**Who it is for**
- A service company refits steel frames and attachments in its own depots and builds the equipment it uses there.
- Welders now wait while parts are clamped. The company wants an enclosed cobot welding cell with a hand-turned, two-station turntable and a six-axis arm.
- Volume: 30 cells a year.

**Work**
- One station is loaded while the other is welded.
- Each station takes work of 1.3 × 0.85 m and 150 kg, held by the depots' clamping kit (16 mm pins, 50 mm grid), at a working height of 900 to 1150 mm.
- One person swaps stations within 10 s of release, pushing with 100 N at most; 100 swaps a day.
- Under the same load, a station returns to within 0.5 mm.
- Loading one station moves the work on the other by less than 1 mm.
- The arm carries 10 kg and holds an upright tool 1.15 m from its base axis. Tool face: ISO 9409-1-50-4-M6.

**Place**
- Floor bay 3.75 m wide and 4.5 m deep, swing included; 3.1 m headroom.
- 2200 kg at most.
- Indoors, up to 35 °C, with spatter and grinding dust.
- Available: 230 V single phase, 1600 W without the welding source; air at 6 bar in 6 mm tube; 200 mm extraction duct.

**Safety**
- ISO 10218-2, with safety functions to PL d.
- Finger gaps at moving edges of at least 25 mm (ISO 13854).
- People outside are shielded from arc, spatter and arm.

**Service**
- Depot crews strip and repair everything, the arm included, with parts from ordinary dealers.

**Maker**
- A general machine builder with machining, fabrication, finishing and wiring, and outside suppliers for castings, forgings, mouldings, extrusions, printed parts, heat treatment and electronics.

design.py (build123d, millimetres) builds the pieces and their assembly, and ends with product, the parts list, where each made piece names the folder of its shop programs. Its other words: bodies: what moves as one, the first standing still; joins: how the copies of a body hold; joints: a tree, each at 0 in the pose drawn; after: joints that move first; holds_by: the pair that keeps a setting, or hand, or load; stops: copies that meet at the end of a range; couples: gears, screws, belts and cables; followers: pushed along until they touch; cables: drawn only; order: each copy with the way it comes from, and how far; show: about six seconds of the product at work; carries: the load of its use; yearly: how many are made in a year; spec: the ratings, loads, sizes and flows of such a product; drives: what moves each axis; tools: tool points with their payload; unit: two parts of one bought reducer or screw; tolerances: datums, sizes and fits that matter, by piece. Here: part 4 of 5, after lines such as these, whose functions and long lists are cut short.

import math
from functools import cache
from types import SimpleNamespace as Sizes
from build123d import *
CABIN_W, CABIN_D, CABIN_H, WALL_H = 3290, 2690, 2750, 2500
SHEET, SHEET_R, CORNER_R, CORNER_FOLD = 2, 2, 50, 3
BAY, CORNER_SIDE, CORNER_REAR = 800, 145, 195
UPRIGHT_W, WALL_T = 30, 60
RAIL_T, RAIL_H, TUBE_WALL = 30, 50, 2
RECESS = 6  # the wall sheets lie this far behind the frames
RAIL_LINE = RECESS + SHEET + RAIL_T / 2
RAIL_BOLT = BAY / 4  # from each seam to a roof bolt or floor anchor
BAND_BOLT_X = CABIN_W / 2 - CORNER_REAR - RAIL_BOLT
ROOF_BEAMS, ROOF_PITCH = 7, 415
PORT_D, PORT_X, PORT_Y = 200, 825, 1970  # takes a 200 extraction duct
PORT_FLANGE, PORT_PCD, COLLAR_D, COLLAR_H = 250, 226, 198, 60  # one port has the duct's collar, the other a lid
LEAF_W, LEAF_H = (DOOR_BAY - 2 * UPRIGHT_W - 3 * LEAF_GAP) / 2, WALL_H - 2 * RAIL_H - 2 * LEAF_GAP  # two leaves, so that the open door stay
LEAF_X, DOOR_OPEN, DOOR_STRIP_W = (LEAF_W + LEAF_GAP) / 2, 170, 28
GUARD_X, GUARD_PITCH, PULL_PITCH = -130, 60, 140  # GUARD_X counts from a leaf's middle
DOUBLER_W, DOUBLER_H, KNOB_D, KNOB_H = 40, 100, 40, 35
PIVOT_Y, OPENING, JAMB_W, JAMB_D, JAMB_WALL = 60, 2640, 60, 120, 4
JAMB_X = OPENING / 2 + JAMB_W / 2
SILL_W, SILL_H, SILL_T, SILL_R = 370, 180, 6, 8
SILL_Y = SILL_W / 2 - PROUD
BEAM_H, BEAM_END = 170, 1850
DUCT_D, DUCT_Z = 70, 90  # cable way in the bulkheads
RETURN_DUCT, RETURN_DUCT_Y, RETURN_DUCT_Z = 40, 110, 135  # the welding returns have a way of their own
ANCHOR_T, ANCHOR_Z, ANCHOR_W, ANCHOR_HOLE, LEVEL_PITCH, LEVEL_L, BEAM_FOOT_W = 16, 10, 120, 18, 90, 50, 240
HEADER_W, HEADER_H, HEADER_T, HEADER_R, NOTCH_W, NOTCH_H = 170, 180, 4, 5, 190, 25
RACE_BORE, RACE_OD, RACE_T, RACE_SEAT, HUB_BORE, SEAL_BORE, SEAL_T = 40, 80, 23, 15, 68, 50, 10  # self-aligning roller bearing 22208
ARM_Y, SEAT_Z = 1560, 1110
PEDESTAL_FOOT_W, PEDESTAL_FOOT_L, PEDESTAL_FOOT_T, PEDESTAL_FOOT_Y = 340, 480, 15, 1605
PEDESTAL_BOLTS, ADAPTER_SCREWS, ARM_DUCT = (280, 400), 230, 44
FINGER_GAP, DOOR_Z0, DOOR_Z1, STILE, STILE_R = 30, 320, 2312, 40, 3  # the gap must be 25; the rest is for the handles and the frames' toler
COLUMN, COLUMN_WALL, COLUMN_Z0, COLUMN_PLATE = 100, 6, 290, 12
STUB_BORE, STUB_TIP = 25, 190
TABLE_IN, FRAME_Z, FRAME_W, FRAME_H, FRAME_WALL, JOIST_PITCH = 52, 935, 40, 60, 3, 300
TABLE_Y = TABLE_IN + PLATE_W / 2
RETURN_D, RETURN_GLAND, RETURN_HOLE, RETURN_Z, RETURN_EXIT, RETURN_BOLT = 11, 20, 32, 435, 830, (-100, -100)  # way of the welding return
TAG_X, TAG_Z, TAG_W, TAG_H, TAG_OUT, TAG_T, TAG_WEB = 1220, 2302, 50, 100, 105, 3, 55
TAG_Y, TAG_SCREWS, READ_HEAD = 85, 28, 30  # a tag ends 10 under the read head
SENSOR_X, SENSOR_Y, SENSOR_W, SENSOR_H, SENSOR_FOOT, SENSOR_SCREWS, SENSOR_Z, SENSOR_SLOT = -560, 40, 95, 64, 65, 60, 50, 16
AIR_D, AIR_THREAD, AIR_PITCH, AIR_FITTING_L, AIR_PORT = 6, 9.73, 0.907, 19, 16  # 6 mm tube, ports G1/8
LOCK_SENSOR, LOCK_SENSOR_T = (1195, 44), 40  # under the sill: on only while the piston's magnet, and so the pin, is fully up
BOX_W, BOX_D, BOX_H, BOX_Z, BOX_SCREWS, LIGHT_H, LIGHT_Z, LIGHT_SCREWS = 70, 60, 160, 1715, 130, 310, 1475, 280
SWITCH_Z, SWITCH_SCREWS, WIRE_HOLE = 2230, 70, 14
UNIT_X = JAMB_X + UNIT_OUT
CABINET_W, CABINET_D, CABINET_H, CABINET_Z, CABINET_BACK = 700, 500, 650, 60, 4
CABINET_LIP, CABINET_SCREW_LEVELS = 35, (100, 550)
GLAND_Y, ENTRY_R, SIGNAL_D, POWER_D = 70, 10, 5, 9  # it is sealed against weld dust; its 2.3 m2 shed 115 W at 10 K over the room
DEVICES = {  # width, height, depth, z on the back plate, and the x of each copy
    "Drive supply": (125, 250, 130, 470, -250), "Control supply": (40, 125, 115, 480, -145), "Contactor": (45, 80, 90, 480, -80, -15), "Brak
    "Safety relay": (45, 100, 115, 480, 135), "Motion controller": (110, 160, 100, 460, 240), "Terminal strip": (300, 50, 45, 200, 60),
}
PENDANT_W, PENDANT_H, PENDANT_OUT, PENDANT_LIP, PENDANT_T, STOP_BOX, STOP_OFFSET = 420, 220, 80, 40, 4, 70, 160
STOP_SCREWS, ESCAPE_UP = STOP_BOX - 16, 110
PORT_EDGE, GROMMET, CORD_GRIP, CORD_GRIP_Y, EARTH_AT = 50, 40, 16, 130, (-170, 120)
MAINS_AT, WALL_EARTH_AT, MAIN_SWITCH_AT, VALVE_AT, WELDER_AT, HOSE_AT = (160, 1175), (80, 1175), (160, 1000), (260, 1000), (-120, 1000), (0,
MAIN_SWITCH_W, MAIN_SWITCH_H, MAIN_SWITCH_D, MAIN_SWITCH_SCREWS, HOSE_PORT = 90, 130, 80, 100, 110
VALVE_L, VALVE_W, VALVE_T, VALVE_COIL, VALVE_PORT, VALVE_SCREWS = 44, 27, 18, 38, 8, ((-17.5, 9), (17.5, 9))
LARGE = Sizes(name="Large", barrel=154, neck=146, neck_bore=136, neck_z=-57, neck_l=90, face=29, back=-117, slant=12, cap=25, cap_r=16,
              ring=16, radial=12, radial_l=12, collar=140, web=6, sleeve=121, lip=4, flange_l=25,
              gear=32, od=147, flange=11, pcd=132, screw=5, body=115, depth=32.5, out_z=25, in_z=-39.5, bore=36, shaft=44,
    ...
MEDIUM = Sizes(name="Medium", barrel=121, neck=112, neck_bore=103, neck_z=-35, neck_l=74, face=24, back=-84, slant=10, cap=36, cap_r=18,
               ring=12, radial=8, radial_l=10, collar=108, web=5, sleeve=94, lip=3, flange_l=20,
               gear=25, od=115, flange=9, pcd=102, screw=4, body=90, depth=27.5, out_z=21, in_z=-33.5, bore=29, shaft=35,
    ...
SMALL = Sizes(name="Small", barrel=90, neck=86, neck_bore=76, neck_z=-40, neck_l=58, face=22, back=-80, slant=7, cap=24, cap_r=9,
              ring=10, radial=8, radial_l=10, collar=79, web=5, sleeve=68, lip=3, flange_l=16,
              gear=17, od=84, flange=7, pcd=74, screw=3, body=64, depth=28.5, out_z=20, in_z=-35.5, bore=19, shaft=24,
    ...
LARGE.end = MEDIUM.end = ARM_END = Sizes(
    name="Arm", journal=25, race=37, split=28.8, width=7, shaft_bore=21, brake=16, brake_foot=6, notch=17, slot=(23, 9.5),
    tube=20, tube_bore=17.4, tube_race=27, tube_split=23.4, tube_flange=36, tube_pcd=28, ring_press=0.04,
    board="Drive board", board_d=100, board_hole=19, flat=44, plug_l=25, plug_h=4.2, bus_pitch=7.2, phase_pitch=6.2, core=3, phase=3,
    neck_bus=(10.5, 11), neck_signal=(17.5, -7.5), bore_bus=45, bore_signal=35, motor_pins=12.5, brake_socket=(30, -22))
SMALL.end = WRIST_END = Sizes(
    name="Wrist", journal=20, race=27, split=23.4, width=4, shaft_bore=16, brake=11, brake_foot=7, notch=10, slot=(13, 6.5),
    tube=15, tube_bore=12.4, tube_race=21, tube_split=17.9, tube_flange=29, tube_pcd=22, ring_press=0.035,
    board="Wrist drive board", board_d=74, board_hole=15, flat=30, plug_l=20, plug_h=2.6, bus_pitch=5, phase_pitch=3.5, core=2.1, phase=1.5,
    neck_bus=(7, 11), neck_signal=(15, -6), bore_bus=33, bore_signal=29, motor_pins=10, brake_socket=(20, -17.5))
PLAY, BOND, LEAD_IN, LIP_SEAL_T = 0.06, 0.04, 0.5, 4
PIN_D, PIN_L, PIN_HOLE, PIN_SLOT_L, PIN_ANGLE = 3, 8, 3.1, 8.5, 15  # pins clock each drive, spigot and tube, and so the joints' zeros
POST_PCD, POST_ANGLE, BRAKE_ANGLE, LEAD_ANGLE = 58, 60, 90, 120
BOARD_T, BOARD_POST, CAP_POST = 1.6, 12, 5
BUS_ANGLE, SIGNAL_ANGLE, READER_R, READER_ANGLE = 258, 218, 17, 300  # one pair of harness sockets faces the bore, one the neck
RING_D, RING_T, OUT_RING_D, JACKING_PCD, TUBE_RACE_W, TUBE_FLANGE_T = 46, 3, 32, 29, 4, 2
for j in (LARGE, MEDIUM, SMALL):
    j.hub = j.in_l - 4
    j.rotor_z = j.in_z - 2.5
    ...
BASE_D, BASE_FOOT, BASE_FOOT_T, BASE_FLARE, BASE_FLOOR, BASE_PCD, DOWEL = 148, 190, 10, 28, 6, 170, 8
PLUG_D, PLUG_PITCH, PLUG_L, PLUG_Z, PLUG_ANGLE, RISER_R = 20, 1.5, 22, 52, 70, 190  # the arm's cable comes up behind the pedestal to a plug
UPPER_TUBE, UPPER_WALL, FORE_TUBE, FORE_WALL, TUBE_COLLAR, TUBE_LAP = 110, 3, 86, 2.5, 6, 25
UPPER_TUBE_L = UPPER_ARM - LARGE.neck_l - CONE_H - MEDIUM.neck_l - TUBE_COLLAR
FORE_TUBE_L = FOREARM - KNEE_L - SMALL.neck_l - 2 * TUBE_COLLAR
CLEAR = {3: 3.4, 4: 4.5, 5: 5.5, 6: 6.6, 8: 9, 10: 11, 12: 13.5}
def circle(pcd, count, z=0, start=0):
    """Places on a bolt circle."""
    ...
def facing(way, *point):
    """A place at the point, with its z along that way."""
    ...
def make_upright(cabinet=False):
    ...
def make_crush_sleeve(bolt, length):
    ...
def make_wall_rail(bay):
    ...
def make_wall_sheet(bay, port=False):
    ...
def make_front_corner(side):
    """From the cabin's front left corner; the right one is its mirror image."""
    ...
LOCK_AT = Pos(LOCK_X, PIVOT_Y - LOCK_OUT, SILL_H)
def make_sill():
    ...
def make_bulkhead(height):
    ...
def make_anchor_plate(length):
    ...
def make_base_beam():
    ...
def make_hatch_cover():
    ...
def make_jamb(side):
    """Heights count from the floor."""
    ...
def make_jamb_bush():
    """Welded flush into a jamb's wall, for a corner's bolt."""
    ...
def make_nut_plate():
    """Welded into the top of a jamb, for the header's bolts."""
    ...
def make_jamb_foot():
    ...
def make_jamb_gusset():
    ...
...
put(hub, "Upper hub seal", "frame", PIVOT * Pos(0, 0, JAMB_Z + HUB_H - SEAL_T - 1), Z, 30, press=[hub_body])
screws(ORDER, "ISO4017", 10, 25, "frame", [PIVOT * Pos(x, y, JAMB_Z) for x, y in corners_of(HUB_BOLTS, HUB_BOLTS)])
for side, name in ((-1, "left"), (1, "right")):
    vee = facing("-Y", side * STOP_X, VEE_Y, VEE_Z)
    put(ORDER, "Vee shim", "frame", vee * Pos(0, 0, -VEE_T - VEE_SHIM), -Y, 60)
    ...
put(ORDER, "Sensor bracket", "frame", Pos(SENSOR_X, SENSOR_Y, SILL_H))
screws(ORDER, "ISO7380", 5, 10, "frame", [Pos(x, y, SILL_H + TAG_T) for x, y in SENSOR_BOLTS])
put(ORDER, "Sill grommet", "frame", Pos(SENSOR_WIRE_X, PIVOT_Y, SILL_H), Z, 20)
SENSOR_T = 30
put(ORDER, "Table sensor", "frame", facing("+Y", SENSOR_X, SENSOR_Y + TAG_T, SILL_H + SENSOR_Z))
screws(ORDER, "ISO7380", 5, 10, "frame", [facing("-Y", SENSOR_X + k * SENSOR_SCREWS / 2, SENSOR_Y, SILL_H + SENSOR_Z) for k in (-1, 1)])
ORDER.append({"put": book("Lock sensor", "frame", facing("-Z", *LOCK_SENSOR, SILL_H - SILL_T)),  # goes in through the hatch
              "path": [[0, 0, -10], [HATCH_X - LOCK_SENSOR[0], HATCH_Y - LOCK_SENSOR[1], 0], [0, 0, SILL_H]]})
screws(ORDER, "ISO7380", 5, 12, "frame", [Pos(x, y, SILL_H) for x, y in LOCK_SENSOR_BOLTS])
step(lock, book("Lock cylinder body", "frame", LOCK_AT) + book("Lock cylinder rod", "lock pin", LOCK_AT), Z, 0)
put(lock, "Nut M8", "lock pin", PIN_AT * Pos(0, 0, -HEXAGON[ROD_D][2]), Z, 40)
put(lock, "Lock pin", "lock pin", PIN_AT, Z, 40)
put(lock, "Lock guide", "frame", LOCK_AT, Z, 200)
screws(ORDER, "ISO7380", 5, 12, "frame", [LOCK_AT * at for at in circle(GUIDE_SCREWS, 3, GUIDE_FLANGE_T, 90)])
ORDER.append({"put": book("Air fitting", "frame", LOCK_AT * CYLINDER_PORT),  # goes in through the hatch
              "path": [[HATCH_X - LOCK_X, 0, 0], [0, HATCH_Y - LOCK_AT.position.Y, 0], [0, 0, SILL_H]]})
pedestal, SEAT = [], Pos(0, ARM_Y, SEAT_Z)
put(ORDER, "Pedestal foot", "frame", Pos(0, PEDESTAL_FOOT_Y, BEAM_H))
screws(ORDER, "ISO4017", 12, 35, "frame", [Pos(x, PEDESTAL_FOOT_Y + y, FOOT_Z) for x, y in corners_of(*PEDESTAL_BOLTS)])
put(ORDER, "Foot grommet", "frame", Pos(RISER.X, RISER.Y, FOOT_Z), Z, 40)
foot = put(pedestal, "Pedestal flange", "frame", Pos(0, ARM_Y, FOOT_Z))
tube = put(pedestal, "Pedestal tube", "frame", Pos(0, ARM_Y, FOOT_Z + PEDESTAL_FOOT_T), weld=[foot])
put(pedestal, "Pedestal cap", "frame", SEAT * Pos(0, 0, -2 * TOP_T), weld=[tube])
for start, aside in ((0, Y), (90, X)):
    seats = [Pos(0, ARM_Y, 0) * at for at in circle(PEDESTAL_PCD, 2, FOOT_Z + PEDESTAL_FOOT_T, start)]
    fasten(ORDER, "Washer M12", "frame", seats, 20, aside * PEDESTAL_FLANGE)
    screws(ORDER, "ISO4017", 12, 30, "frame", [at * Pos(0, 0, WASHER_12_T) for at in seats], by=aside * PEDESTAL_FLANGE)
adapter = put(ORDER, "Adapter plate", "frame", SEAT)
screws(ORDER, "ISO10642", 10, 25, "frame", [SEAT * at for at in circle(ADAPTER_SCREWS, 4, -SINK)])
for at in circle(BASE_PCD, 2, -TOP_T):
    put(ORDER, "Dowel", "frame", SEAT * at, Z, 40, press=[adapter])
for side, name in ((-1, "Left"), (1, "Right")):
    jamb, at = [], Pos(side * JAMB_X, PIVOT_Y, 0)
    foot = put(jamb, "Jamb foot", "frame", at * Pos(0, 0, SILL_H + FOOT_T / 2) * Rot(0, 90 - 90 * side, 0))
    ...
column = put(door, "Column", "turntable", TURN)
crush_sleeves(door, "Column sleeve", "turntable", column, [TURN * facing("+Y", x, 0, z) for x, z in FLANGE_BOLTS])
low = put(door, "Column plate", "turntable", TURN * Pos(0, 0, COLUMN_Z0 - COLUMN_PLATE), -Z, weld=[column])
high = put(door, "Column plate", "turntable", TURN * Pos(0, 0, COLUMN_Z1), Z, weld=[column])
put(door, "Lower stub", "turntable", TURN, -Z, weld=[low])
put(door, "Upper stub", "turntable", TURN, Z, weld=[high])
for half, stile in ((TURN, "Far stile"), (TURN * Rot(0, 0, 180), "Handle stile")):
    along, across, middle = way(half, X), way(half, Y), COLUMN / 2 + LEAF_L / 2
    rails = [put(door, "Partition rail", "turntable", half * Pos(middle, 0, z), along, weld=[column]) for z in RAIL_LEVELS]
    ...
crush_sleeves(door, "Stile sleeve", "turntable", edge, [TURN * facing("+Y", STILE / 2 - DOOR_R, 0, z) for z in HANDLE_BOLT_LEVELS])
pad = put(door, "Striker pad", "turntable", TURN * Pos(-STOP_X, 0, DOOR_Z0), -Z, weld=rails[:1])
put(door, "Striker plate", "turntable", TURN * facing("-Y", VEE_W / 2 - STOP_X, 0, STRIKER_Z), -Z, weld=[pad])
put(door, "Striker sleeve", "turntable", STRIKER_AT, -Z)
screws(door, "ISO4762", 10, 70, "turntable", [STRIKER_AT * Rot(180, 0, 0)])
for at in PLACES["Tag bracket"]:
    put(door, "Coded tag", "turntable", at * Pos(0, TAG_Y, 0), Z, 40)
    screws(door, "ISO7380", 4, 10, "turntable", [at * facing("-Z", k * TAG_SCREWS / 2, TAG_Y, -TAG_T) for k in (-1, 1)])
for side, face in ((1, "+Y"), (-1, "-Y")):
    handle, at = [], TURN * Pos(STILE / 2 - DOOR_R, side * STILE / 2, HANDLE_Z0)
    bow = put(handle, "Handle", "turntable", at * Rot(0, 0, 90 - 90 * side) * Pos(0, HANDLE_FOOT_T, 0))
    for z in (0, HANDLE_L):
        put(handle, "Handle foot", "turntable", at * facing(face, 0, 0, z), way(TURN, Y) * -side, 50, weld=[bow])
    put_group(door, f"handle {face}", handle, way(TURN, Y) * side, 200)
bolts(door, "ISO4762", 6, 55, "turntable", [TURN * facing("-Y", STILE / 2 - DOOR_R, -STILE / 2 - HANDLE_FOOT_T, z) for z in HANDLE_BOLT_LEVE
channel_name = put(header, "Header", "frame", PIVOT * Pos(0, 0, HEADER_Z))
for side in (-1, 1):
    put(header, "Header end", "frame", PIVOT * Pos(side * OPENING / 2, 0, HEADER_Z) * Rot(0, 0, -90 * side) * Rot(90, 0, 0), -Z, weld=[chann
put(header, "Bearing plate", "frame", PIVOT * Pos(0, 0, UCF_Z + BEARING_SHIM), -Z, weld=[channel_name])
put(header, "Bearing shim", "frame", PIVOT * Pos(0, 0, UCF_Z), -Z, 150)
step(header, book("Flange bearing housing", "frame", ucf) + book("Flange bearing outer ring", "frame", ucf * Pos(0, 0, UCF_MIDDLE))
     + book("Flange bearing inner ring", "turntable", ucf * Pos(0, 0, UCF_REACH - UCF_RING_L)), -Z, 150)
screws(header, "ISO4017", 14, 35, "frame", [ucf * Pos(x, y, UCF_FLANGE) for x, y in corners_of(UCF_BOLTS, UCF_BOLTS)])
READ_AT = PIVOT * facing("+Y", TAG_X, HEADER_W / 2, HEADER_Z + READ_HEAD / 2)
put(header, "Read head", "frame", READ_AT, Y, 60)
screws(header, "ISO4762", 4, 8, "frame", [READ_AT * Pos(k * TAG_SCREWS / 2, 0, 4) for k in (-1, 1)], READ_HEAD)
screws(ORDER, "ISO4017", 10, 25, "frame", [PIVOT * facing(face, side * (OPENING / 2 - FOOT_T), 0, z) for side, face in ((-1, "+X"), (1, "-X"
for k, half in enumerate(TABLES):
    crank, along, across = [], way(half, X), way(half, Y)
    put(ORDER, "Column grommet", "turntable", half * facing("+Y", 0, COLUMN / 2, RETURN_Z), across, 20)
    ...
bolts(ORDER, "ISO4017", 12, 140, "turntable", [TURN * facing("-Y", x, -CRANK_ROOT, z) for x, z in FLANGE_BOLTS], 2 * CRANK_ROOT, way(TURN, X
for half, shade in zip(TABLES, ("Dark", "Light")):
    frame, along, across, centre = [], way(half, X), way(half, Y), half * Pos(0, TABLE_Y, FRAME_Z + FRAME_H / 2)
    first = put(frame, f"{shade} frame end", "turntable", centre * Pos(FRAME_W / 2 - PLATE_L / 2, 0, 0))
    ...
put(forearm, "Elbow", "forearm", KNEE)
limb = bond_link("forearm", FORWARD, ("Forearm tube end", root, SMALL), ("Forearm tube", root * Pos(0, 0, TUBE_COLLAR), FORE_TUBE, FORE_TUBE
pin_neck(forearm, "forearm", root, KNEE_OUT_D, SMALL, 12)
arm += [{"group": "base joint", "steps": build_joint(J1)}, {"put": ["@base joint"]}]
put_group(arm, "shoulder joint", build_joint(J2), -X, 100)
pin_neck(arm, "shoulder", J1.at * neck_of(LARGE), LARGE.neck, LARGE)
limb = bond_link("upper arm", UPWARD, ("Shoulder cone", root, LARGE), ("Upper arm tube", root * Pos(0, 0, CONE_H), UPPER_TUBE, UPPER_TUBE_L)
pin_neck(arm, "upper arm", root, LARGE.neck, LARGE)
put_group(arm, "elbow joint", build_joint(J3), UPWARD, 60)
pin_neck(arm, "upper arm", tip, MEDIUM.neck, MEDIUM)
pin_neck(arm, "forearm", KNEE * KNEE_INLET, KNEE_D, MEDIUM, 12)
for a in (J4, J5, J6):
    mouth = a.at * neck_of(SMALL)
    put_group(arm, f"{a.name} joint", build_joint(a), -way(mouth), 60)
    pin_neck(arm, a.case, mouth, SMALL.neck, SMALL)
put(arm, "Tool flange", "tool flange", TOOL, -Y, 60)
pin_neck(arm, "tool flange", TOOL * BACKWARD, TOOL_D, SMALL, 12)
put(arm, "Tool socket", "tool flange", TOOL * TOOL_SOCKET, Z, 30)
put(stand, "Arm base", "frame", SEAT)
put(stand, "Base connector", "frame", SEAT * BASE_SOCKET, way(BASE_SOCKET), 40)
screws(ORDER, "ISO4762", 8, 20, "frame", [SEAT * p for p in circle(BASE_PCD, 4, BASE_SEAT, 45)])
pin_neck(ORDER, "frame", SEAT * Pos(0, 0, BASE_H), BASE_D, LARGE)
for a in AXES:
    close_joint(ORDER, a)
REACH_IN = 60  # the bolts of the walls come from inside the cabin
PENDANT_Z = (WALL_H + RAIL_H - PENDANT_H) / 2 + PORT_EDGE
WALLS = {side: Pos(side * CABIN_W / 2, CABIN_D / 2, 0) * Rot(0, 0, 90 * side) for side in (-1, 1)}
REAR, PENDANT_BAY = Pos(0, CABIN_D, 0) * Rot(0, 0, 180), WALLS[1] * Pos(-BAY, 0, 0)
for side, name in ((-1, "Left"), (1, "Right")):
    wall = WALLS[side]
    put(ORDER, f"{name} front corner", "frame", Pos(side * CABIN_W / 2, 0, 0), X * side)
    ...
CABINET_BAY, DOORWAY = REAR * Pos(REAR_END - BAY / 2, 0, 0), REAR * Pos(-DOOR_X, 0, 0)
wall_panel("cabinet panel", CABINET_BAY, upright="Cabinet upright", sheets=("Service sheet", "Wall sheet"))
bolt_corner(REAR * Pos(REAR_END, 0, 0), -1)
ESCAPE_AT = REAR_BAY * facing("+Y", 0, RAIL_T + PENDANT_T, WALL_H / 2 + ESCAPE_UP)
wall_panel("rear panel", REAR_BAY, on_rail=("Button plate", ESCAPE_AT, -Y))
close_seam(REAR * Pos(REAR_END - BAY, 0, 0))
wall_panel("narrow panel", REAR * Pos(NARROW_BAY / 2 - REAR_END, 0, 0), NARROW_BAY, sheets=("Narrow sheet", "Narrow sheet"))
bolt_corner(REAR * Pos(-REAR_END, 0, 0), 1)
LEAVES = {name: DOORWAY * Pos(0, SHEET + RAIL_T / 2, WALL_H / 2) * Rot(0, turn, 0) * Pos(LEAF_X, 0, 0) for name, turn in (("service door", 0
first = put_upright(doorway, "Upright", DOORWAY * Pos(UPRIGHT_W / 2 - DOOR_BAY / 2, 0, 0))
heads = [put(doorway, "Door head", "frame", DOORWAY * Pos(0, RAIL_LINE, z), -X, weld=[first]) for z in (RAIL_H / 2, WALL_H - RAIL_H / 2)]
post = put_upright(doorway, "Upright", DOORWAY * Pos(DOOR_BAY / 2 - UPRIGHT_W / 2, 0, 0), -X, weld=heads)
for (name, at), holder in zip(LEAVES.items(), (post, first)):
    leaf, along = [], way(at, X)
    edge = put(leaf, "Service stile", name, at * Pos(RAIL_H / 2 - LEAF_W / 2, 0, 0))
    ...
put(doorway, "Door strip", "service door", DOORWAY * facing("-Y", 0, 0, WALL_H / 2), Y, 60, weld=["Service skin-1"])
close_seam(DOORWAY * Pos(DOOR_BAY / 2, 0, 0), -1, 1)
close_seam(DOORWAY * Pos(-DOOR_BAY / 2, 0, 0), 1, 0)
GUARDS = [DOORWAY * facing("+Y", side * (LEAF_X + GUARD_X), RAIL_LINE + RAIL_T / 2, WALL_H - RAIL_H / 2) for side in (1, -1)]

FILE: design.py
for (name, at), side, guard_at in zip(LEAVES.items(), (1, -1), GUARDS):
    pull_at = at * facing("-Y", RAIL_H / 2 - LEAF_W / 2, -RAIL_T / 2 - SHEET, 0)
    put(ORDER, "Door pull", name, pull_at, Y, 60)
    tapping_screws(ORDER, 13, name, [pull_at * Pos(0, k * PULL_PITCH / 2, 4) for k in (-1, 1)])
    knob_at = at * facing("+Y", RAIL_H / 2 - LEAF_W / 2, RAIL_T / 2, 0)
    put(ORDER, "Door knob", name, knob_at, -Y, 60)
    fasten(ORDER, "Tapping screw 13", name, [knob_at * Pos(0, 0, 4)], KNOB_H + 15)
    armature_at = DOORWAY * facing("+Y", side * (LEAF_X + GUARD_X), SHEET + RAIL_T, (WALL_H + LEAF_H - RAIL_H) / 2)
    put(ORDER, "Guard lock armature", name, armature_at, -Y, 40)
    tapping_screws(ORDER, 9.5, name, [armature_at * Pos(k * GUARD_PITCH / 2, 0, 1.5) for k in (-1, 1)])
    put(ORDER, "Guard lock magnet", "frame", guard_at, -Y, 60)
    tapping_screws(ORDER, 13, "frame", [guard_at * Pos(k * GUARD_PITCH / 2, 0, 4) for k in (-1, 1)])

# ---------------------------------------------------------------- compartment and controls
cabinet, CABINET = [], CABINET_BAY * Pos(0, WALL_T, CABINET_Z)
back = put(cabinet, "Cabinet back", "frame", CABINET * facing("-Y", 0, 0, 0))

SIDES = [CABINET * Pos(k * CABINET_W / 2, CABINET_BACK, CABINET_H / 2) * Rot(0, 90 - 90 * k, 0) for k in (1, -1)]
sides = [put(cabinet, "Cabinet side", "frame", at, -Y, weld=[back]) for at in SIDES]
lids = [put(cabinet, "Cabinet lid", "frame", CABINET * Pos(0, CABINET_BACK, z), comes_from, weld=[back, *sides]) for z, comes_from in ((0, -Z), (CABINET_H - SHEET, Z))]
rim = put(cabinet, "Cabinet rim", "frame", CABINET * facing("-Y", 0, CABINET_BACK + CABINET_IN, 0), -Y, weld=[*sides, *lids])
for name, x, z in DEVICE_SPOTS:
    put(cabinet, name, "frame", CABINET * facing("+Y", x, CABINET_BACK, z), -Y, 520)
screws(cabinet, "ISO7380", 4, 6, "frame", [at * Pos(x, y, 2) for name in DEVICES for at in PLACES[name] for x, y in device_screws(name)])
GLANDS = [at * facing("+X", 0, GLAND_Y, 0) for at in SIDES]
JOINS += [[plate, side, "snap"] for plate, side in zip(fasten(cabinet, "Entry plate", "frame", GLANDS, 20), sides)]
CORD_GRIPS = [at * facing("+X", 0, CORD_GRIP_Y, 0) for at in SIDES]
fasten(cabinet, "Cord grip", "frame", CORD_GRIPS, 20)
fasten(cabinet, "Gland nut", "frame", [at * facing("-Z", 0, 0, -SHEET) for at in CORD_GRIPS], 60, -Y * 420)
EARTH = CABINET * facing("+Y", EARTH_AT[0], CABINET_BACK, EARTH_AT[1]) * Rot(0, 0, -90)
put(cabinet, "Earth lug", "frame", EARTH, -Y, 520)
put(cabinet, "Toothed washer", "frame", EARTH * Pos(0, 0, EARTH_LUG_T), -Y, 520)
screws(cabinet, "ISO7380", 4, 6, "frame", [EARTH * Pos(0, 0, EARTH_LUG_T + TOOTHED_T)])
put_group(ORDER, "cabinet", cabinet, -Y, 300)
tapping_screws(ORDER, 13, "frame", [CABINET * facing("+Y", k * (BAY - UPRIGHT_W) / 2, CABINET_BACK, z) for k in (-1, 1) for z in CABINET_SCREW_LEVELS])
put(ORDER, "Cabinet gasket", "frame", CABINET * facing("-Y", 0, CABINET_BACK + CABINET_IN + SHEET, 0), -Y, 100, glue=[rim])
cover, COVER = [], CABINET * facing("-Y", 0, CABINET_D - SHEET, 0)
COVER_EARTH = COVER * Pos(*EARTH_AT)
put(cover, "Cabinet cover", "frame", COVER)
earth_screw(cover, COVER_EARTH)
put_group(ORDER, "cabinet cover", cover, -Y, 100)
tapping_screws(ORDER, 13, "frame", [CABINET * facing("+Y", x, CABINET_D, z) for x, z in COVER_SCREWS])
MAINS_PORT, MAIN_SWITCH, WELDER_SOCKET, HOSE_WAY = (CABINET_BAY * facing("-Y", x, RECESS, z) for x, z in (MAINS_AT, MAIN_SWITCH_AT, WELDER_AT, HOSE_AT))
WALL_EARTH, VALVE = (CABINET_BAY * facing("+Y", x, RECESS + SHEET, z) * Rot(0, 0, turn) for x, z, turn in ((*WALL_EARTH_AT, 90), (*VALVE_AT, 0)))
fasten(ORDER, "Grommet", "frame", [MAINS_PORT, PENDANT_BAY * facing("+Y", -STOP_OFFSET, RECESS + SHEET, PENDANT_Z + PENDANT_H / 2)], 20)
put(ORDER, "Hose grommet", "frame", HOSE_WAY, Y, 20)
earth_screw(ORDER, WALL_EARTH)
put(ORDER, "Main switch", "frame", MAIN_SWITCH, Y, 80)
seats = [MAIN_SWITCH * Pos(0, k * MAIN_SWITCH_SCREWS / 2, 4) for k in (-1, 1)]
screws(ORDER, "ISO4762", 4, 12, "frame", seats, 150)
fasten(ORDER, "Nut M4", "frame", [at * facing("-Z", 0, 0, -4 - SHEET) for at in seats], REACH_IN)
put(ORDER, "Welder socket", "frame", WELDER_SOCKET, Y, 30)
put(ORDER, "Gland nut", "frame", WELDER_SOCKET * facing("-Z", 0, 0, -SHEET), -Y, 30)
valve = []
put(valve, "Air valve", "frame", VALVE)
fasten(valve, "Air fitting", "frame", [VALVE * VALVE_SUPPLY, VALVE * VALVE_OUTLET], 20)
put_group(ORDER, "air valve", valve, -Y, 60)
bolts(ORDER, "ISO4762", 3, 25, "frame", [VALVE * Pos(x, y, VALVE_T) for x, y in VALVE_SCREWS], VALVE_T + SHEET)
UNITS = {  # place, pitch of the screws
    "Start button box": (facing("-Y", -UNIT_X, 0, BOX_Z), BOX_SCREWS),
    "Selector switch box": (facing("-Y", UNIT_X, 0, BOX_Z), BOX_SCREWS),
    "Status light": (facing("-Y", UNIT_X, 0, LIGHT_Z), LIGHT_SCREWS),
    "Door switch": (facing("+Y", UNIT_X, JAMB_D, SWITCH_Z), SWITCH_SCREWS),
    "Emergency stop": (PENDANT_BAY * facing("-Y", -STOP_OFFSET, -PENDANT_T, PENDANT_Z + PENDANT_H / 2) * Rot(0, 0, 90), STOP_SCREWS),
    "Inner emergency stop": (ESCAPE_AT * Rot(0, 0, 180), BOX_SCREWS),
}
for name, (at, pitch) in UNITS.items():
    put(ORDER, name, "frame", at, way(at), 80)
    screws(ORDER, "ISO4762", 4, 8, "frame", [at * Pos(0, k * pitch / 2, 4) for k in (-1, 1)], 150)

# ---------------------------------------------------------------- roof
roof, LIFT = [], Pos(0, 0, WALL_H)
front = put(roof, "End band", "frame", LIFT)
bands = [put(roof, "Side band", "frame", WALLS[side] * LIFT, X * side, weld=[front]) for side in (-1, 1)]
rear = put(roof, "End band", "frame", REAR * LIFT, Y, weld=bands)
beams = [put(roof, "Roof beam", "frame", Pos(0, CABIN_D / 2 + (k - ROOF_BEAMS // 2) * ROOF_PITCH, CABIN_H - SHEET - RAIL_H / 2), weld=bands) for k in range(ROOF_BEAMS)]
TOP = Pos(0, 0, CABIN_H - SHEET)
put(roof, "Roof front sheet", "frame", TOP, weld=[front, *bands, *beams[:3]])
put(roof, "Roof middle sheet", "frame", Pos(0, CABIN_D / 2, 0) * TOP, weld=[*bands, *beams[2:5]])
put(roof, "Roof rear sheet", "frame", REAR * TOP, weld=[rear, *bands, *beams[4:]])
put_group(ORDER, "roof", roof, Z, 400)
for wall, spots in [*[(wall, [k * RAIL_BOLT for k in range(-5, 6, 2)]) for wall in WALLS.values()], (REAR, [-BAND_BOLT_X, BAND_BOLT_X])]:
    screws(ORDER, "ISO4762", 8, 65, "frame", [wall * facing("-Z", x, RAIL_LINE, WALL_H - RAIL_H) for x in spots], by=way(wall, Y) * 520 - Z * 370)
    fasten(ORDER, "Nut M8", "frame", [wall * Pos(x, RAIL_LINE, WALL_H + SHEET) for x in spots], 25, way(wall, Y) * 520, -Z * 525)
screws(ORDER, "ISO4017", 8, 16, "frame", [facing("-Z", k * BAND_BOLT_X, RAIL_LINE, WALL_H - HEADER_T) for k in (-1, 1)], HEADER_H + 50, -Y * 300)
fasten(ORDER, "Nut M8", "frame", [Pos(k * BAND_BOLT_X, RAIL_LINE, WALL_H + SHEET) for k in (-1, 1)], 20, Y * 400)
for piece, side in (("Duct collar", 1), ("Port lid", -1)):  # they can change places
    at = Pos(side * PORT_X, PORT_Y, CABIN_H)
    put(ORDER, piece, "frame", at, Z, 100)
    tapping_screws(ORDER, 9.5, "frame", [at * spot for spot in circle(PORT_PCD, 4, SHEET)])


# ================================================================ wiring
def laid(corners, d):
    """A cable's way through corners (body, point), rounded to a little over three diameters."""
    through = [[corners[0][0], listed(corners[0][1]), listed((corners[1][1] - corners[0][1]).normalized())]]
    for (_, a), (body, b), (_, c) in zip(corners, corners[1:], corners[2:]):
        before, after = (b - a).normalized(), (c - b).normalized()
        cut = 3.1 * d * math.tan(math.radians(before.get_angle(after)) / 2)
        through += [[body, listed(b - before * cut), listed(before)], [body, listed(b + after * cut), listed(after)]][:1 + (cut > 0.1)]
    return [*through, [corners[-1][0], listed(corners[-1][1]), listed((corners[-1][1] - corners[-2][1]).normalized())]]


def cable(d, finish, corners):
    return {"d": d, "finish": finish, "through": laid(corners, d)}


def fixed(*points):
    return [("frame", Vector(p)) for p in points]


STRANDS = (-1, 1, 0)  # a harness is two loose power cores and a thin bundle of signal wires
BUNDLE_D, BUNDLE_PLUG, BUNDLE_H, BRAKE_LEAD_D, BRAKE_PLUG, BRAKE_PLUG_H = 2.6, 9.5, 3, 1.2, 5.5, 2.2


def over_board(a, height):
    return a.j.board_z - BOARD_T - height


def in_lane(a, y):
    return math.sqrt(a.j.lane ** 2 - y ** 2)


def through_bore(a, k, to=None):
    """From a socket that faces the bore, through the cable tube, to the output flange or beyond."""
    end, at = a.j.end, a.at * Rot(0, 0, BUS_ANGLE if k else SIGNAL_ANGLE)
    plug, lie, z = (end.bore_bus - end.plug_l, -1.5, over_board(a, end.plug_h)) if k else (end.bore_signal - BUNDLE_PLUG, 3, over_board(a, BUNDLE_H))
    y = k * end.bus_pitch / 2
    return [(a.case, point(at, plug, y, z)), (a.case, point(at, lie, y, z)), (a.driven, point(at, lie, y, to or a.j.web_z + 6))]


def through_neck(a, k):
    """From a slack bight in the neck, along the motor sleeve, to a socket that faces the board's flat."""
    end = a.j.end
    (x, y), plug, height = (end.neck_bus, end.plug_l, end.plug_h) if k else (end.neck_signal, BUNDLE_PLUG, BUNDLE_H)
    y, z = y + k * end.bus_pitch / 2, over_board(a, height)
    return [(a.case, point(a.at, *p)) for p in ((in_lane(a, y), y, a.j.neck_z - 18), (in_lane(a, y), y, z), (x + plug, y, z))]


def harness(end, corners):
    """corners: the way of each strand."""
    return [cable(end.core if k else BUNDLE_D, {-1: "black plastic", 1: "red plastic", 0: "orange plastic"}[k], corners(k)) for k in STRANDS]


def device_port(name, x=0, top=False, copy=0):
    """A terminal on a device's lower or upper face."""
    return point(PLACES[name][copy], x, DEVICES[name][1] / 2 * (-1 if top else 1), 30)


def in_cabinet(source, target, out, x=0, y=0, copies=(0, 0)):
    """A wire that leaves one device downward and enters another from above or below, out from the back plate."""
    start, onto_strip = device_port(source, x, copy=copies[0]), target == "Terminal strip"
    end, level = device_port(target, y, onto_strip, copies[1]), CABINET_Z + 240 + out
    return cable(4, "black plastic", fixed(start, (start.X, start.Y, level), (end.X, end.Y, level), end))


WALL_LANE = 110 - CABIN_W / 2
LANES = [(at.position.X, at.position.Y) for at in circle(2 * ENTRY_R, 6)]  # an entry plate's outer holes, and their cables' places in the bundle


def along_wall(lane, y, z):
    """Down the left wall and along its foot to the sill's end."""
    x, (a, b) = WALL_LANE + lane[0], lane
    return [(x, y, z), (x, y, 20 + b), (x, 500, 20 + b), (x, 400, DUCT_Z + b), (x, SILL_Y + a, DUCT_Z + b)]


def to_sill(lane, x, entry=GLANDS[0], hole=None):
    """From the terminal strip into the sill; lane: the cable's place in the bundle, and in the entry unless hole says otherwise."""
    a, b = hole or lane
    start, gland = device_port("Terminal strip", x), entry.position + Vector(0, a, b)
    inside, low = gland.X + 70 + b, CABINET_Z + 110 + b
    return [start, (start.X, start.Y, low), (inside, gland.Y, low), (inside, gland.Y, gland.Z), *along_wall(lane, gland.Y, gland.Z)]


def to_arm(rise, shift):
    """Along the beam, and up behind the pedestal to the plug on the arm's base."""
    foot, plug = point(BASE_SOCKET, 0, 0, RISER_R - BASE_D / 2 + shift) + Y * ARM_Y, point(SEAT * BASE_SOCKET, -shift / 2, 0, PLUG_L)
    return [(0, SILL_Y, DUCT_Z + rise), (0, ARM_Y, DUCT_Z + rise), (foot.X, foot.Y, DUCT_Z + rise), (foot.X, foot.Y, plug.Z), plug]


def up_jamb(lane, x, side, shift, unit):
    a, b = lane
    end = UNITS[unit][0].position
    foot = Vector(side * (JAMB_X - 5) + shift[0], PIVOT_Y + shift[1], DUCT_Z + b)
    near = (foot.X - 150 * (side > 0), SILL_Y + a, DUCT_Z + b)
    return cable(SIGNAL_D, "grey plastic", fixed(*to_sill(lane, x), near, foot, (foot.X, foot.Y, end.Z - 150), (end.X, foot.Y, end.Z - 100), (end.X, foot.Y, end.Z), end))


def from_wall(lane, x, entry=GLANDS[1]):
    """From an entry in the cabinet's inner side to the terminal strip."""
    gland, end = entry.position + Vector(0, *lane), device_port("Terminal strip", x)
    inside, low = gland.X - 70 + lane[1], CABINET_Z + 70 + lane[1]
    return [(gland.X + 110 + lane[1], gland.Y, gland.Z), (inside, gland.Y, gland.Z), (inside, gland.Y, low), (end.X, end.Y, low), end]


def to_cabinet(lane, x, *start):
    """From a unit on the walls, level to above the cabinet's inner side, and down to the terminal strip."""
    onward = from_wall(lane, x)
    return cable(SIGNAL_D, "grey plastic", fixed(*start, (*onward[0][:2], Vector(start[-1]).Z), *onward))


def from_pendant(shift):
    """Through the right wall, and overhead to the rear one."""
    port = UNITS["Emergency stop"][0].position + Y * shift
    return port, port - X * 90, (port.X - 90, port.Y, OVERHEAD + shift), (port.X - 90, REAR_LINE - 10, OVERHEAD + shift)


def motor_lead(a, k):
    """Through the sleeve's slot and the brake's notch, round the board's edge to the socket under the cap."""
    j, at, y = a.j, a.at * Rot(0, 0, LEAD_ANGLE), k * a.j.end.phase_pitch
    lane, level = in_lane(a, y), over_board(a, j.end.plug_h)
    spots = (j.lead_r, j.stack_z - j.stack - j.coil - 2), (j.lead_r, j.brake_z - 2), (lane, j.board_z + 8), (lane, level), (j.end.motor_pins + j.end.plug_l, level)
    return cable(j.end.phase, "red plastic", [(a.case, point(at, x, y, z)) for x, z in spots])


def brake_lead(a):
    (x, y), side, level = a.j.end.brake_socket, a.j.post_z + 5, over_board(a, BRAKE_PLUG_H)
    spots = (math.sqrt((a.j.brake_d / 2) ** 2 - y ** 2), side), (in_lane(a, y), side), (in_lane(a, y), level), (x + BRAKE_PLUG, level)
    return cable(BRAKE_LEAD_D, "blue plastic", [(a.case, point(a.at, x, y, z)) for x, z in spots])


def earth_lead(lug, *onward):
    return cable(SIGNAL_D, "green and yellow plastic", fixed(point(lug, 0, 16, 3), point(lug, 0, 40, 3), *onward))


def welding_return(half, lug, shift):
    down = point(half, 0, 6, 0)
    way_down = [point(lug, 0, 44, 6.5), point(lug, 0, 90, 6.5), point(lug, 0, 90, 110), point(half, 0, TABLE_Y - 130, RETURN_EXIT), point(half, 0, TABLE_Y, RETURN_EXIT), point(half, 0, TABLE_Y, 645),
                point(half, 0, 350, RETURN_Z), point(half, 0, 6, RETURN_Z), down + Z * STUB_TIP]
    x, y, z, port = WALL_LANE + 80 + 2 * shift, SILL_Y + RETURN_DUCT_Y + shift, RETURN_DUCT_Z + shift, HOSE_WAY.position + Z * shift
    onward = (down + Z * z, (down.X, y, z), (x, y, z), (x, 500, z), (x, 650, RETURN_D), (x, 2300, RETURN_D), (x, 2300, port.Z), (port.X, 2300, port.Z), port + Y * 300)
    return cable(RETURN_D, "black rubber", [("turntable", p) for p in way_down] + fixed(*onward))


MAINS, AIR_WAY, GUARD_PORT = MAINS_PORT.position, MAINS_PORT.position - X * 9, point(GUARDS[0], 50, 25, 20)
MAINS_FOOT, MAINS_TOP = (point(MAIN_SWITCH, 0, k * MAIN_SWITCH_H / 2, MAIN_SWITCH_D / 2) for k in (-1, 1))
AIR_IN, AIR_OUT, AIR_END = (point(at, 0, 0, AIR_FITTING_L) for at in (VALVE * VALVE_SUPPLY, VALVE * VALVE_OUTLET, LOCK_AT * CYLINDER_PORT))
VALVE_PLUG, WELDER_PORT = point(VALVE, VALVE_L / 2 + VALVE_COIL / 2, VALVE_W, VALVE_T - 1), point(WELDER_SOCKET, 0, 0, -8)
MAINS_IN, EARTH_PORT = from_wall((0, 0), -130, CORD_GRIPS[1]), device_port("Terminal strip", -145)
ESCAPE_PORT = point(ESCAPE_AT, BOX_W / 2, 0, BOX_D / 2)
WALL_EARTH_IN, COVER_PORT = from_wall(LANES[5], -120), device_port("Terminal strip", -138)
READ_PORT, SWITCH_PORT = point(READ_AT, TAG_W / 2, 0, 15), point(UNITS["Door switch"][0], 0, -50, 15)
LOCK_PORT = Vector(LOCK_SENSOR[0] - SENSOR_W / 2 + 2, LOCK_SENSOR[1], SILL_H - SILL_T - LOCK_SENSOR_T / 2)
OVERHEAD, REAR_LINE = WALL_H - 60, CABIN_D - 110

if __name__ == "__main__":
    assembly = Compound(children=[
        *[at * make_sill() for at in PLACES["Sill"]],  # Sill
        *[at * make_weld_nut(10) for at in PLACES["Weld nut M10"]],  # Weld nut M10
        *[at * make_weld_nut(12) for at in PLACES["Weld nut M12"]],  # Weld nut M12
        *[at * make_bulkhead(SILL_H) for at in PLACES["Sill bulkhead"]],  # Sill bulkhead
        *[at * make_base_beam() for at in PLACES["Base beam"]],  # Base beam
        *[at * make_bulkhead(BEAM_H) for at in PLACES["Beam end"]],  # Beam end
        *[at * make_anchor_plate(SILL_W - 2 * SILL_T) for at in PLACES["Anchor plate"]],  # Anchor plate
        *[at * make_anchor_plate(BEAM_FOOT_W) for at in PLACES["Beam foot"]],  # Beam foot
        *[at * make_post_foot() for at in PLACES["Post foot"]],  # Post foot
        *[at * make_stop_post() for at in PLACES["Stop post"]],  # Stop post
        *[at * make_damper_post() for at in PLACES["Damper post"]],  # Damper post
        *[at * make_nut(16) for at in PLACES["Thin nut M16"]],  # Thin nut M16
        *[at * make_screw("ISO4017", 16, 50) for at in PLACES["Bolt M16x50"]],  # Bolt M16x50
        *[at * make_hub() for at in PLACES["Hub"]],  # Hub
        *[at * make_lip_seal(RACE_BORE, HUB_BORE, SEAL_T) for at in PLACES["Lower hub seal"]],  # Lower hub seal
        *[at * make_hub_plate() for at in PLACES["Hub plate"]],  # Hub plate
        *[at * make_screw("ISO10642", 6, 20) for at in PLACES["Countersunk screw M6x20"]],  # Countersunk screw M6x20
        *[at * make_roller_outer_ring() for at in PLACES["Lower bearing outer ring"]],  # Lower bearing outer ring
        *[at * make_roller_inner_ring() for at in PLACES["Lower bearing inner ring"]],  # Lower bearing inner ring
        *[at * make_lip_seal(SEAL_BORE, RACE_OD, SEAL_T) for at in PLACES["Upper hub seal"]],  # Upper hub seal
        *[at * make_screw("ISO4017", 10, 25) for at in PLACES["Bolt M10x25"]],  # Bolt M10x25
        *[at * make_vee_shim() for at in PLACES["Vee shim"]],  # Vee shim
        *[at * make_vee_block() for at in PLACES["Vee block"]],  # Vee block
        *[at * make_ring(8.4, 16, WASHER_T) for at in PLACES["Washer M8"]],  # Washer M8
        *[at * make_screw("ISO4762", 8, 55) for at in PLACES["Cap screw M8x55"]],  # Cap screw M8x55
        *[at * make_damper_body() for at in PLACES["Damper body"]],  # Damper body
        *[at * make_damper_rod() for at in PLACES["Damper rod"]],  # Damper rod
        *[at * make_damper_nut() for at in PLACES["Damper nut"]],  # Damper nut
        *[at * make_sensor_bracket() for at in PLACES["Sensor bracket"]],  # Sensor bracket
        *[at * make_screw("ISO7380", 5, 10) for at in PLACES["Button screw M5x10"]],  # Button screw M5x10
        *[at * make_grommet(WIRE_HOLE, 10, SILL_T) for at in PLACES["Sill grommet"]],  # Sill grommet
        *[at * make_block(SENSOR_W - 4, 28, SENSOR_T, SENSOR_SCREWS, 5) for at in PLACES["Table sensor"]],  # Table sensor
        *[at * make_block(SENSOR_W - 4, 28, LOCK_SENSOR_T, SENSOR_SCREWS, 5) for at in PLACES["Lock sensor"]],  # Lock sensor
        *[at * make_screw("ISO7380", 5, 12) for at in PLACES["Button screw M5x12"]],  # Button screw M5x12
        *[at * make_cylinder_body() for at in PLACES["Lock cylinder body"]],  # Lock cylinder body
        *[at * make_cylinder_rod() for at in PLACES["Lock cylinder rod"]],  # Lock cylinder rod
        *[at * make_nut(8) for at in PLACES["Nut M8"]],  # Nut M8
        *[at * make_lock_pin() for at in PLACES["Lock pin"]],  # Lock pin
        *[at * make_lock_guide() for at in PLACES["Lock guide"]],  # Lock guide
        *[at * make_air_fitting() for at in PLACES["Air fitting"]],  # Air fitting
        *[at * make_pedestal_foot() for at in PLACES["Pedestal foot"]],  # Pedestal foot
        *[at * make_screw("ISO4017", 12, 35) for at in PLACES["Bolt M12x35"]],  # Bolt M12x35
        *[at * make_grommet(ARM_DUCT, 34, PEDESTAL_FOOT_T) for at in PLACES["Foot grommet"]],  # Foot grommet
        *[at * make_pedestal_flange() for at in PLACES["Pedestal flange"]],  # Pedestal flange
        *[at * make_pedestal_tube() for at in PLACES["Pedestal tube"]],  # Pedestal tube
        *[at * make_pedestal_cap() for at in PLACES["Pedestal cap"]],  # Pedestal cap
        *[at * make_ring(13, 24, WASHER_12_T) for at in PLACES["Washer M12"]],  # Washer M12
        *[at * make_screw("ISO4017", 12, 30) for at in PLACES["Bolt M12x30"]],  # Bolt M12x30
        *[at * make_adapter_plate() for at in PLACES["Adapter plate"]],  # Adapter plate
        *[at * make_screw("ISO10642", 10, 25) for at in PLACES["Countersunk screw M10x25"]],  # Countersunk screw M10x25
        *[at * make_ring(0, DOWEL, 20) for at in PLACES["Dowel"]],  # Dowel
        *[at * make_jamb_foot() for at in PLACES["Jamb foot"]],  # Jamb foot
        *[at * make_jamb(-1) for at in PLACES["Left jamb"]],  # Left jamb
        *[at * make_jamb_bush() for at in PLACES["Jamb bush"]],  # Jamb bush
        *[at * make_nut_plate() for at in PLACES["Nut plate"]],  # Nut plate
        *[at * make_jamb_gusset() for at in PLACES["Jamb gusset"]],  # Jamb gusset
        *[at * make_hatch_cover() for at in PLACES["Hatch cover"]],  # Hatch cover
        *[at * make_screw("ISO7380", 5, 8) for at in PLACES["Button screw M5x8"]],  # Button screw M5x8
        *[at * make_jamb(1) for at in PLACES["Right jamb"]],  # Right jamb
        *[at * make_column() for at in PLACES["Column"]],  # Column

        *[at * make_crush_sleeve(12, COLUMN) for at in PLACES["Column sleeve"]],  # Column sleeve
        *[at * make_column_plate() for at in PLACES["Column plate"]],  # Column plate
        *[at * make_lower_stub() for at in PLACES["Lower stub"]],  # Lower stub
        *[at * make_upper_stub() for at in PLACES["Upper stub"]],  # Upper stub
        *[at * make_partition_rail() for at in PLACES["Partition rail"]],  # Partition rail
        *[at * make_partition_stile(handles=False) for at in PLACES["Far stile"]],  # Far stile
        *[at * make_partition_strut() for at in PLACES["Partition strut"]],  # Partition strut
        *[at * make_partition_skin() for at in PLACES["Partition skin"]],  # Partition skin
        *[at * make_table_block() for at in PLACES["Table block"]],  # Table block
        *[at * make_lock_tab() for at in PLACES["Lock tab"]],  # Lock tab
        *[at * make_tag_bracket() for at in PLACES["Tag bracket"]],  # Tag bracket
        *[at * make_tag_gusset() for at in PLACES["Tag gusset"]],  # Tag gusset
        *[at * make_partition_stile(handles=True) for at in PLACES["Handle stile"]],  # Handle stile
        *[at * make_crush_sleeve(6, STILE) for at in PLACES["Stile sleeve"]],  # Stile sleeve
        *[at * make_striker_pad() for at in PLACES["Striker pad"]],  # Striker pad
        *[at * make_striker_plate() for at in PLACES["Striker plate"]],  # Striker plate
        *[at * make_striker_sleeve() for at in PLACES["Striker sleeve"]],  # Striker sleeve
        *[at * make_screw("ISO4762", 10, 70) for at in PLACES["Cap screw M10x70"]],  # Cap screw M10x70
        *[at * make_block(TAG_W - 6, 26, 8, TAG_SCREWS, 4) for at in PLACES["Coded tag"]],  # Coded tag
        *[at * make_screw("ISO7380", 4, 10) for at in PLACES["Button screw M4x10"]],  # Button screw M4x10
        *[at * make_handle() for at in PLACES["Handle"]],  # Handle
        *[at * make_handle_foot() for at in PLACES["Handle foot"]],  # Handle foot
        *[at * make_screw("ISO4762", 6, 55) for at in PLACES["Cap screw M6x55"]],  # Cap screw M6x55
        *[at * make_nut(6) for at in PLACES["Nut M6"]],  # Nut M6
        *[at * make_header() for at in PLACES["Header"]],  # Header
        *[at * make_header_end() for at in PLACES["Header end"]],  # Header end
        *[at * make_bearing_plate() for at in PLACES["Bearing plate"]],  # Bearing plate
        *[at * make_bearing_shim() for at in PLACES["Bearing shim"]],  # Bearing shim
        *[at * make_flange_bearing_housing() for at in PLACES["Flange bearing housing"]],  # Flange bearing housing
        *[at * make_flange_bearing_outer_ring() for at in PLACES["Flange bearing outer ring"]],  # Flange bearing outer ring
        *[at * make_flange_bearing_inner_ring() for at in PLACES["Flange bearing inner ring"]],  # Flange bearing inner ring
        *[at * make_screw("ISO4017", 14, 35) for at in PLACES["Bolt M14x35"]],  # Bolt M14x35
        *[at * make_block(TAG_W, READ_HEAD, READ_HEAD, TAG_SCREWS, CLEAR[4], 4) for at in PLACES["Read head"]],  # Read head
        *[at * make_screw("ISO4762", 4, 8) for at in PLACES["Cap screw M4x8"]],  # Cap screw M4x8
        *[at * make_grommet(STUB_BORE, 19, COLUMN_WALL) for at in PLACES["Column grommet"]],  # Column grommet
        *[at * make_support_flange() for at in PLACES["Support flange"]],  # Support flange
        *[at * make_support_cheek(0) for at in PLACES["Support cheek"]],  # Support cheek
        *[at * make_support_cheek(1) for at in PLACES["Knee cheek"]],  # Knee cheek
        *[at * make_support_cheek(2) for at in PLACES["Upper cheek"]],  # Upper cheek
        *[at * make_support_strip(upper=True) for at in PLACES["Upper strip"]],  # Upper strip
        *[at * make_support_strip(upper=False) for at in PLACES["Lower strip"]],  # Lower strip
        *[at * make_support_post() for at in PLACES["Support post"]],  # Support post
        *[at * make_saddle() for at in PLACES["Saddle"]],  # Saddle
        *[at * make_crush_sleeve(10, FRAME_H) for at in PLACES["Long table sleeve"]],  # Long table sleeve
        *[at * make_cord_grip(RETURN_GLAND, 24, 27, RETURN_D) for at in PLACES["Return gland"]],  # Return gland
        *[at * make_screw("ISO4017", 12, 140) for at in PLACES["Bolt M12x140"]],  # Bolt M12x140
        *[at * make_lock_nut(12) for at in PLACES["Lock nut M12"]],  # Lock nut M12
        *[at * make_frame_end() for at in PLACES["Dark frame end"]],  # Dark frame end
        *[at * make_frame_side() for at in PLACES["Dark frame side"]],  # Dark frame side
        *[at * make_frame_joist() for at in PLACES["Dark frame joist"]],  # Dark frame joist
        *[at * make_crush_sleeve(10, FRAME_W) for at in PLACES["Short table sleeve"]],  # Short table sleeve
        *[at * make_screw_pad() for at in PLACES["Screw pad"]],  # Screw pad
        *[at * make_edge_pad() for at in PLACES["Edge pad"]],  # Edge pad
        *[at * make_screw("ISO4017", 10, 140) for at in PLACES["Bolt M10x140"]],  # Bolt M10x140
        *[at * make_lock_nut(10) for at in PLACES["Lock nut M10"]],  # Lock nut M10
        *[at * make_screw("ISO4017", 10, 60) for at in PLACES["Bolt M10x60"]],  # Bolt M10x60
        *[at * make_fixture_plate() for at in PLACES["Fixture plate"]],  # Fixture plate
        *[at * make_screw("ISO10642", 8, 20) for at in PLACES["Countersunk screw M8x20"]],  # Countersunk screw M8x20
        *[at * make_cable_lug(10) for at in PLACES["Return lug"]],  # Return lug
        *[at * make_screw("ISO4017", 10, 12) for at in PLACES["Bolt M10x12"]],  # Bolt M10x12
        *[at * make_frame_end() for at in PLACES["Light frame end"]],  # Light frame end
        *[at * make_frame_side() for at in PLACES["Light frame side"]],  # Light frame side
        *[at * make_frame_joist() for at in PLACES["Light frame joist"]],  # Light frame joist
        *[at * make_elbow() for at in PLACES["Elbow"]],  # Elbow
        *[at * make_tube_end("Small") for at in PLACES["Forearm tube end"]],  # Forearm tube end
        *[at * make_ring(0, PIN_D, PIN_L) for at in PLACES["Clocking pin"]],  # Clocking pin
        *[at * make_arm_tube(FORE_TUBE, FORE_WALL, FORE_TUBE_L) for at in PLACES["Forearm tube"]],  # Forearm tube
        *[at * make_screw("ISO10642", 4, 12) for at in PLACES["Countersunk screw M4x12"]],  # Countersunk screw M4x12
        *[at * make_rotor_shaft("Large") for at in PLACES["Large rotor shaft"]],  # Large rotor shaft
        *[at * make_ring(ARM_END.tube_split + 0.1, ARM_END.tube_race, TUBE_RACE_W) for at in PLACES["Arm tube bearing outer ring"]],  # Arm tube bearing outer ring
        *[at * make_ring(ARM_END.tube, ARM_END.tube_split, TUBE_RACE_W) for at in PLACES["Arm tube bearing inner ring"]],  # Arm tube bearing inner ring
        *[at * make_reducer_housing("Large") for at in PLACES["Large reducer housing"]],  # Large reducer housing
        *[at * make_reducer_output("Large") for at in PLACES["Large reducer output"]],  # Large reducer output
        *[at * make_reducer_input("Large") for at in PLACES["Large reducer input"]],  # Large reducer input
        *[at * make_screw("ISO4762", 4, 35) for at in PLACES["Cap screw M4x35"]],  # Cap screw M4x35
        *[at * make_rotor("Large") for at in PLACES["Large rotor"]],  # Large rotor
        *[at * make_motor_sleeve("Large") for at in PLACES["Large motor sleeve"]],  # Large motor sleeve
        *[at * make_ring(ARM_END.split + 0.1, ARM_END.race, ARM_END.width) for at in PLACES["Arm bearing outer ring"]],  # Arm bearing outer ring
        *[at * make_ring(ARM_END.journal, ARM_END.split, ARM_END.width) for at in PLACES["Arm bearing inner ring"]],  # Arm bearing inner ring
        *[at * make_stator("Large") for at in PLACES["Large stator"]],  # Large stator
        *[at * make_brake_magnet("Large") for at in PLACES["Large brake magnet"]],  # Large brake magnet
        *[at * make_brake_disc("Large") for at in PLACES["Large brake disc"]],  # Large brake disc
        *[at * make_screw("ISO4762", 3, 12) for at in PLACES["Cap screw M3x12"]],  # Cap screw M3x12
        *[at * make_motor_ring("Large") for at in PLACES["Arm motor encoder ring"]],  # Arm motor encoder ring
        *[at * make_standoff(BOARD_POST) for at in PLACES["Board standoff"]],  # Board standoff
        *[at * make_housing("Large") for at in PLACES["Large housing"]],  # Large housing
        *[at * make_screw("ISO4762", 5, 25) for at in PLACES["Cap screw M5x25"]],  # Cap screw M5x25
        *[at * make_lip_seal(LARGE.collar, LARGE.od + 1, LIP_SEAL_T) for at in PLACES["Large lip seal"]],  # Large lip seal
        *[at * make_output_flange("Large") for at in PLACES["Large output flange"]],  # Large output flange
        *[at * make_screw("ISO4762", 5, 12) for at in PLACES["Cap screw M5x12"]],  # Cap screw M5x12
        *[at * make_cable_tube("Large") for at in PLACES["Large cable tube"]],  # Large cable tube
        *[at * make_screw("ISO4762", 3, 6) for at in PLACES["Cap screw M3x6"]],  # Cap screw M3x6
        *[at * make_ring(ARM_END.tube - 1, OUT_RING_D, RING_T) for at in PLACES["Arm output encoder ring"]],  # Arm output encoder ring
        *[at * make_drive_board("Large") for at in PLACES["Drive board"]],  # Drive board
        *[at * make_encoder_reader() for at in PLACES["Encoder reader"]],  # Encoder reader
        *[at * make_standoff(CAP_POST) for at in PLACES["Cap standoff"]],  # Cap standoff
        *[at * make_shoulder_cone() for at in PLACES["Shoulder cone"]],  # Shoulder cone
        *[at * make_arm_tube(UPPER_TUBE, UPPER_WALL, UPPER_TUBE_L) for at in PLACES["Upper arm tube"]],  # Upper arm tube
        *[at * make_tube_end("Medium") for at in PLACES["Upper arm tube end"]],  # Upper arm tube end
        *[at * make_rotor_shaft("Medium") for at in PLACES["Medium rotor shaft"]],  # Medium rotor shaft
        *[at * make_reducer_housing("Medium") for at in PLACES["Medium reducer housing"]],  # Medium reducer housing
        *[at * make_reducer_output("Medium") for at in PLACES["Medium reducer output"]],  # Medium reducer output
        *[at * make_reducer_input("Medium") for at in PLACES["Medium reducer input"]],  # Medium reducer input
        *[at * make_screw("ISO4762", 3, 30) for at in PLACES["Cap screw M3x30"]],  # Cap screw M3x30
        *[at * make_rotor("Medium") for at in PLACES["Medium rotor"]],  # Medium rotor
        *[at * make_motor_sleeve("Medium") for at in PLACES["Medium motor sleeve"]],  # Medium motor sleeve
        *[at * make_stator("Medium") for at in PLACES["Medium stator"]],  # Medium stator
        *[at * make_brake_magnet("Medium") for at in PLACES["Medium brake magnet"]],  # Medium brake magnet
        *[at * make_brake_disc("Medium") for at in PLACES["Medium brake disc"]],  # Medium brake disc
        *[at * make_housing("Medium") for at in PLACES["Medium housing"]],  # Medium housing
        *[at * make_screw("ISO4762", 4, 20) for at in PLACES["Cap screw M4x20"]],  # Cap screw M4x20
        *[at * make_lip_seal(MEDIUM.collar, MEDIUM.od + 1, LIP_SEAL_T) for at in PLACES["Medium lip seal"]],  # Medium lip seal
        *[at * make_output_flange("Medium") for at in PLACES["Medium output flange"]],  # Medium output flange
        *[at * make_screw("ISO4762", 4, 10) for at in PLACES["Cap screw M4x10"]],  # Cap screw M4x10
        *[at * make_cable_tube("Medium") for at in PLACES["Medium cable tube"]],  # Medium cable tube
        *[at * make_screw("ISO10642", 4, 10) for at in PLACES["Countersunk screw M4x10"]],  # Countersunk screw M4x10
        *[at * make_rotor_shaft("Small") for at in PLACES["Small rotor shaft"]],  # Small rotor shaft
        *[at * make_ring(WRIST_END.tube_split + 0.1, WRIST_END.tube_race, TUBE_RACE_W) for at in PLACES["Wrist tube bearing outer ring"]],  # Wrist tube bearing outer ring
        *[at * make_ring(WRIST_END.tube, WRIST_END.tube_split, TUBE_RACE_W) for at in PLACES["Wrist tube bearing inner ring"]],  # Wrist tube bearing inner ring
        *[at * make_reducer_housing("Small") for at in PLACES["Small reducer housing"]],  # Small reducer housing
        *[at * make_reducer_output("Small") for at in PLACES["Small reducer output"]],  # Small reducer output
        *[at * make_reducer_input("Small") for at in PLACES["Small reducer input"]],  # Small reducer input
        *[at * make_screw("ISO4762", 3, 20) for at in PLACES["Cap screw M3x20"]],  # Cap screw M3x20
        *[at * make_rotor("Small") for at in PLACES["Small rotor"]],  # Small rotor
        *[at * make_motor_sleeve("Small") for at in PLACES["Small motor sleeve"]],  # Small motor sleeve
        *[at * make_ring(WRIST_END.split + 0.1, WRIST_END.race, WRIST_END.width) for at in PLACES["Wrist bearing outer ring"]],  # Wrist bearing outer ring
        *[at * make_ring(WRIST_END.journal, WRIST_END.split, WRIST_END.width) for at in PLACES["Wrist bearing inner ring"]],  # Wrist bearing inner ring
        *[at * make_stator("Small") for at in PLACES["Small stator"]],  # Small stator
        *[at * make_brake_magnet("Small") for at in PLACES["Small brake magnet"]],  # Small brake magnet
        *[at * make_brake_disc("Small") for at in PLACES["Small brake disc"]],  # Small brake disc
        *[at * make_motor_ring("Small") for at in PLACES["Wrist motor encoder ring"]],  # Wrist motor encoder ring
        *[at * make_housing("Small") for at in PLACES["Small housing"]],  # Small housing
        *[at * make_screw("ISO4762", 3, 16) for at in PLACES["Cap screw M3x16"]],  # Cap screw M3x16
        *[at * make_lip_seal(SMALL.collar, SMALL.od + 1, LIP_SEAL_T) for at in PLACES["Small lip seal"]],  # Small lip seal
        *[at * make_output_flange("Small") for at in PLACES["Small output flange"]],  # Small output flange
        *[at * make_screw("ISO4762", 3, 10) for at in PLACES["Cap screw M3x10"]],  # Cap screw M3x10
        *[at * make_cable_tube("Small") for at in PLACES["Small cable tube"]],  # Small cable tube
        *[at * make_ring(WRIST_END.tube - 1, OUT_RING_D, RING_T) for at in PLACES["Wrist output encoder ring"]],  # Wrist output encoder ring
        *[at * make_drive_board("Small") for at in PLACES["Wrist drive board"]],  # Wrist drive board
        *[at * make_tool_flange() for at in PLACES["Tool flange"]],  # Tool flange
        *[at * make_panel_connector(8, 6, 11, 6) for at in PLACES["Tool socket"]],  # Tool socket
        *[at * make_arm_base() for at in PLACES["Arm base"]],  # Arm base
        *[at * make_panel_connector(PLUG_D, BASE_WALL, 26, PLUG_L) for at in PLACES["Base connector"]],  # Base connector
        *[at * make_screw("ISO4762", 8, 20) for at in PLACES["Cap screw M8x20"]],  # Cap screw M8x20
        *[at * make_cap_gasket("Large") for at in PLACES["Large cap gasket"]],  # Large cap gasket
        *[at * make_cap("Large") for at in PLACES["Large cap"]],  # Large cap
        *[at * make_screw("ISO4762", 3, 5) for at in PLACES["Cap screw M3x5"]],  # Cap screw M3x5
        *[at * make_cap_gasket("Medium") for at in PLACES["Medium cap gasket"]],  # Medium cap gasket
        *[at * make_cap("Medium") for at in PLACES["Medium cap"]],  # Medium cap
        *[at * make_cap_gasket("Small") for at in PLACES["Small cap gasket"]],  # Small cap gasket
        *[at * make_cap("Small") for at in PLACES["Small cap"]],  # Small cap
        *[at * make_front_corner(-1) for at in PLACES["Left front corner"]],  # Left front corner
        *[at * make_screw("ISO4017", 8, 12) for at in PLACES["Bolt M8x12"]],  # Bolt M8x12
        *[at * make_upright() for at in PLACES["Upright"]],  # Upright
        *[at * make_crush_sleeve(8, UPRIGHT_W) for at in PLACES["Upright sleeve"]],  # Upright sleeve
        *[at * make_wall_rail(BAY) for at in PLACES["Wall rail"]],  # Wall rail
        *[at * make_crush_sleeve(8, RAIL_H) for at in PLACES["Rail sleeve"]],  # Rail sleeve
        *[at * make_wall_sheet(BAY) for at in PLACES["Wall sheet"]],  # Wall sheet
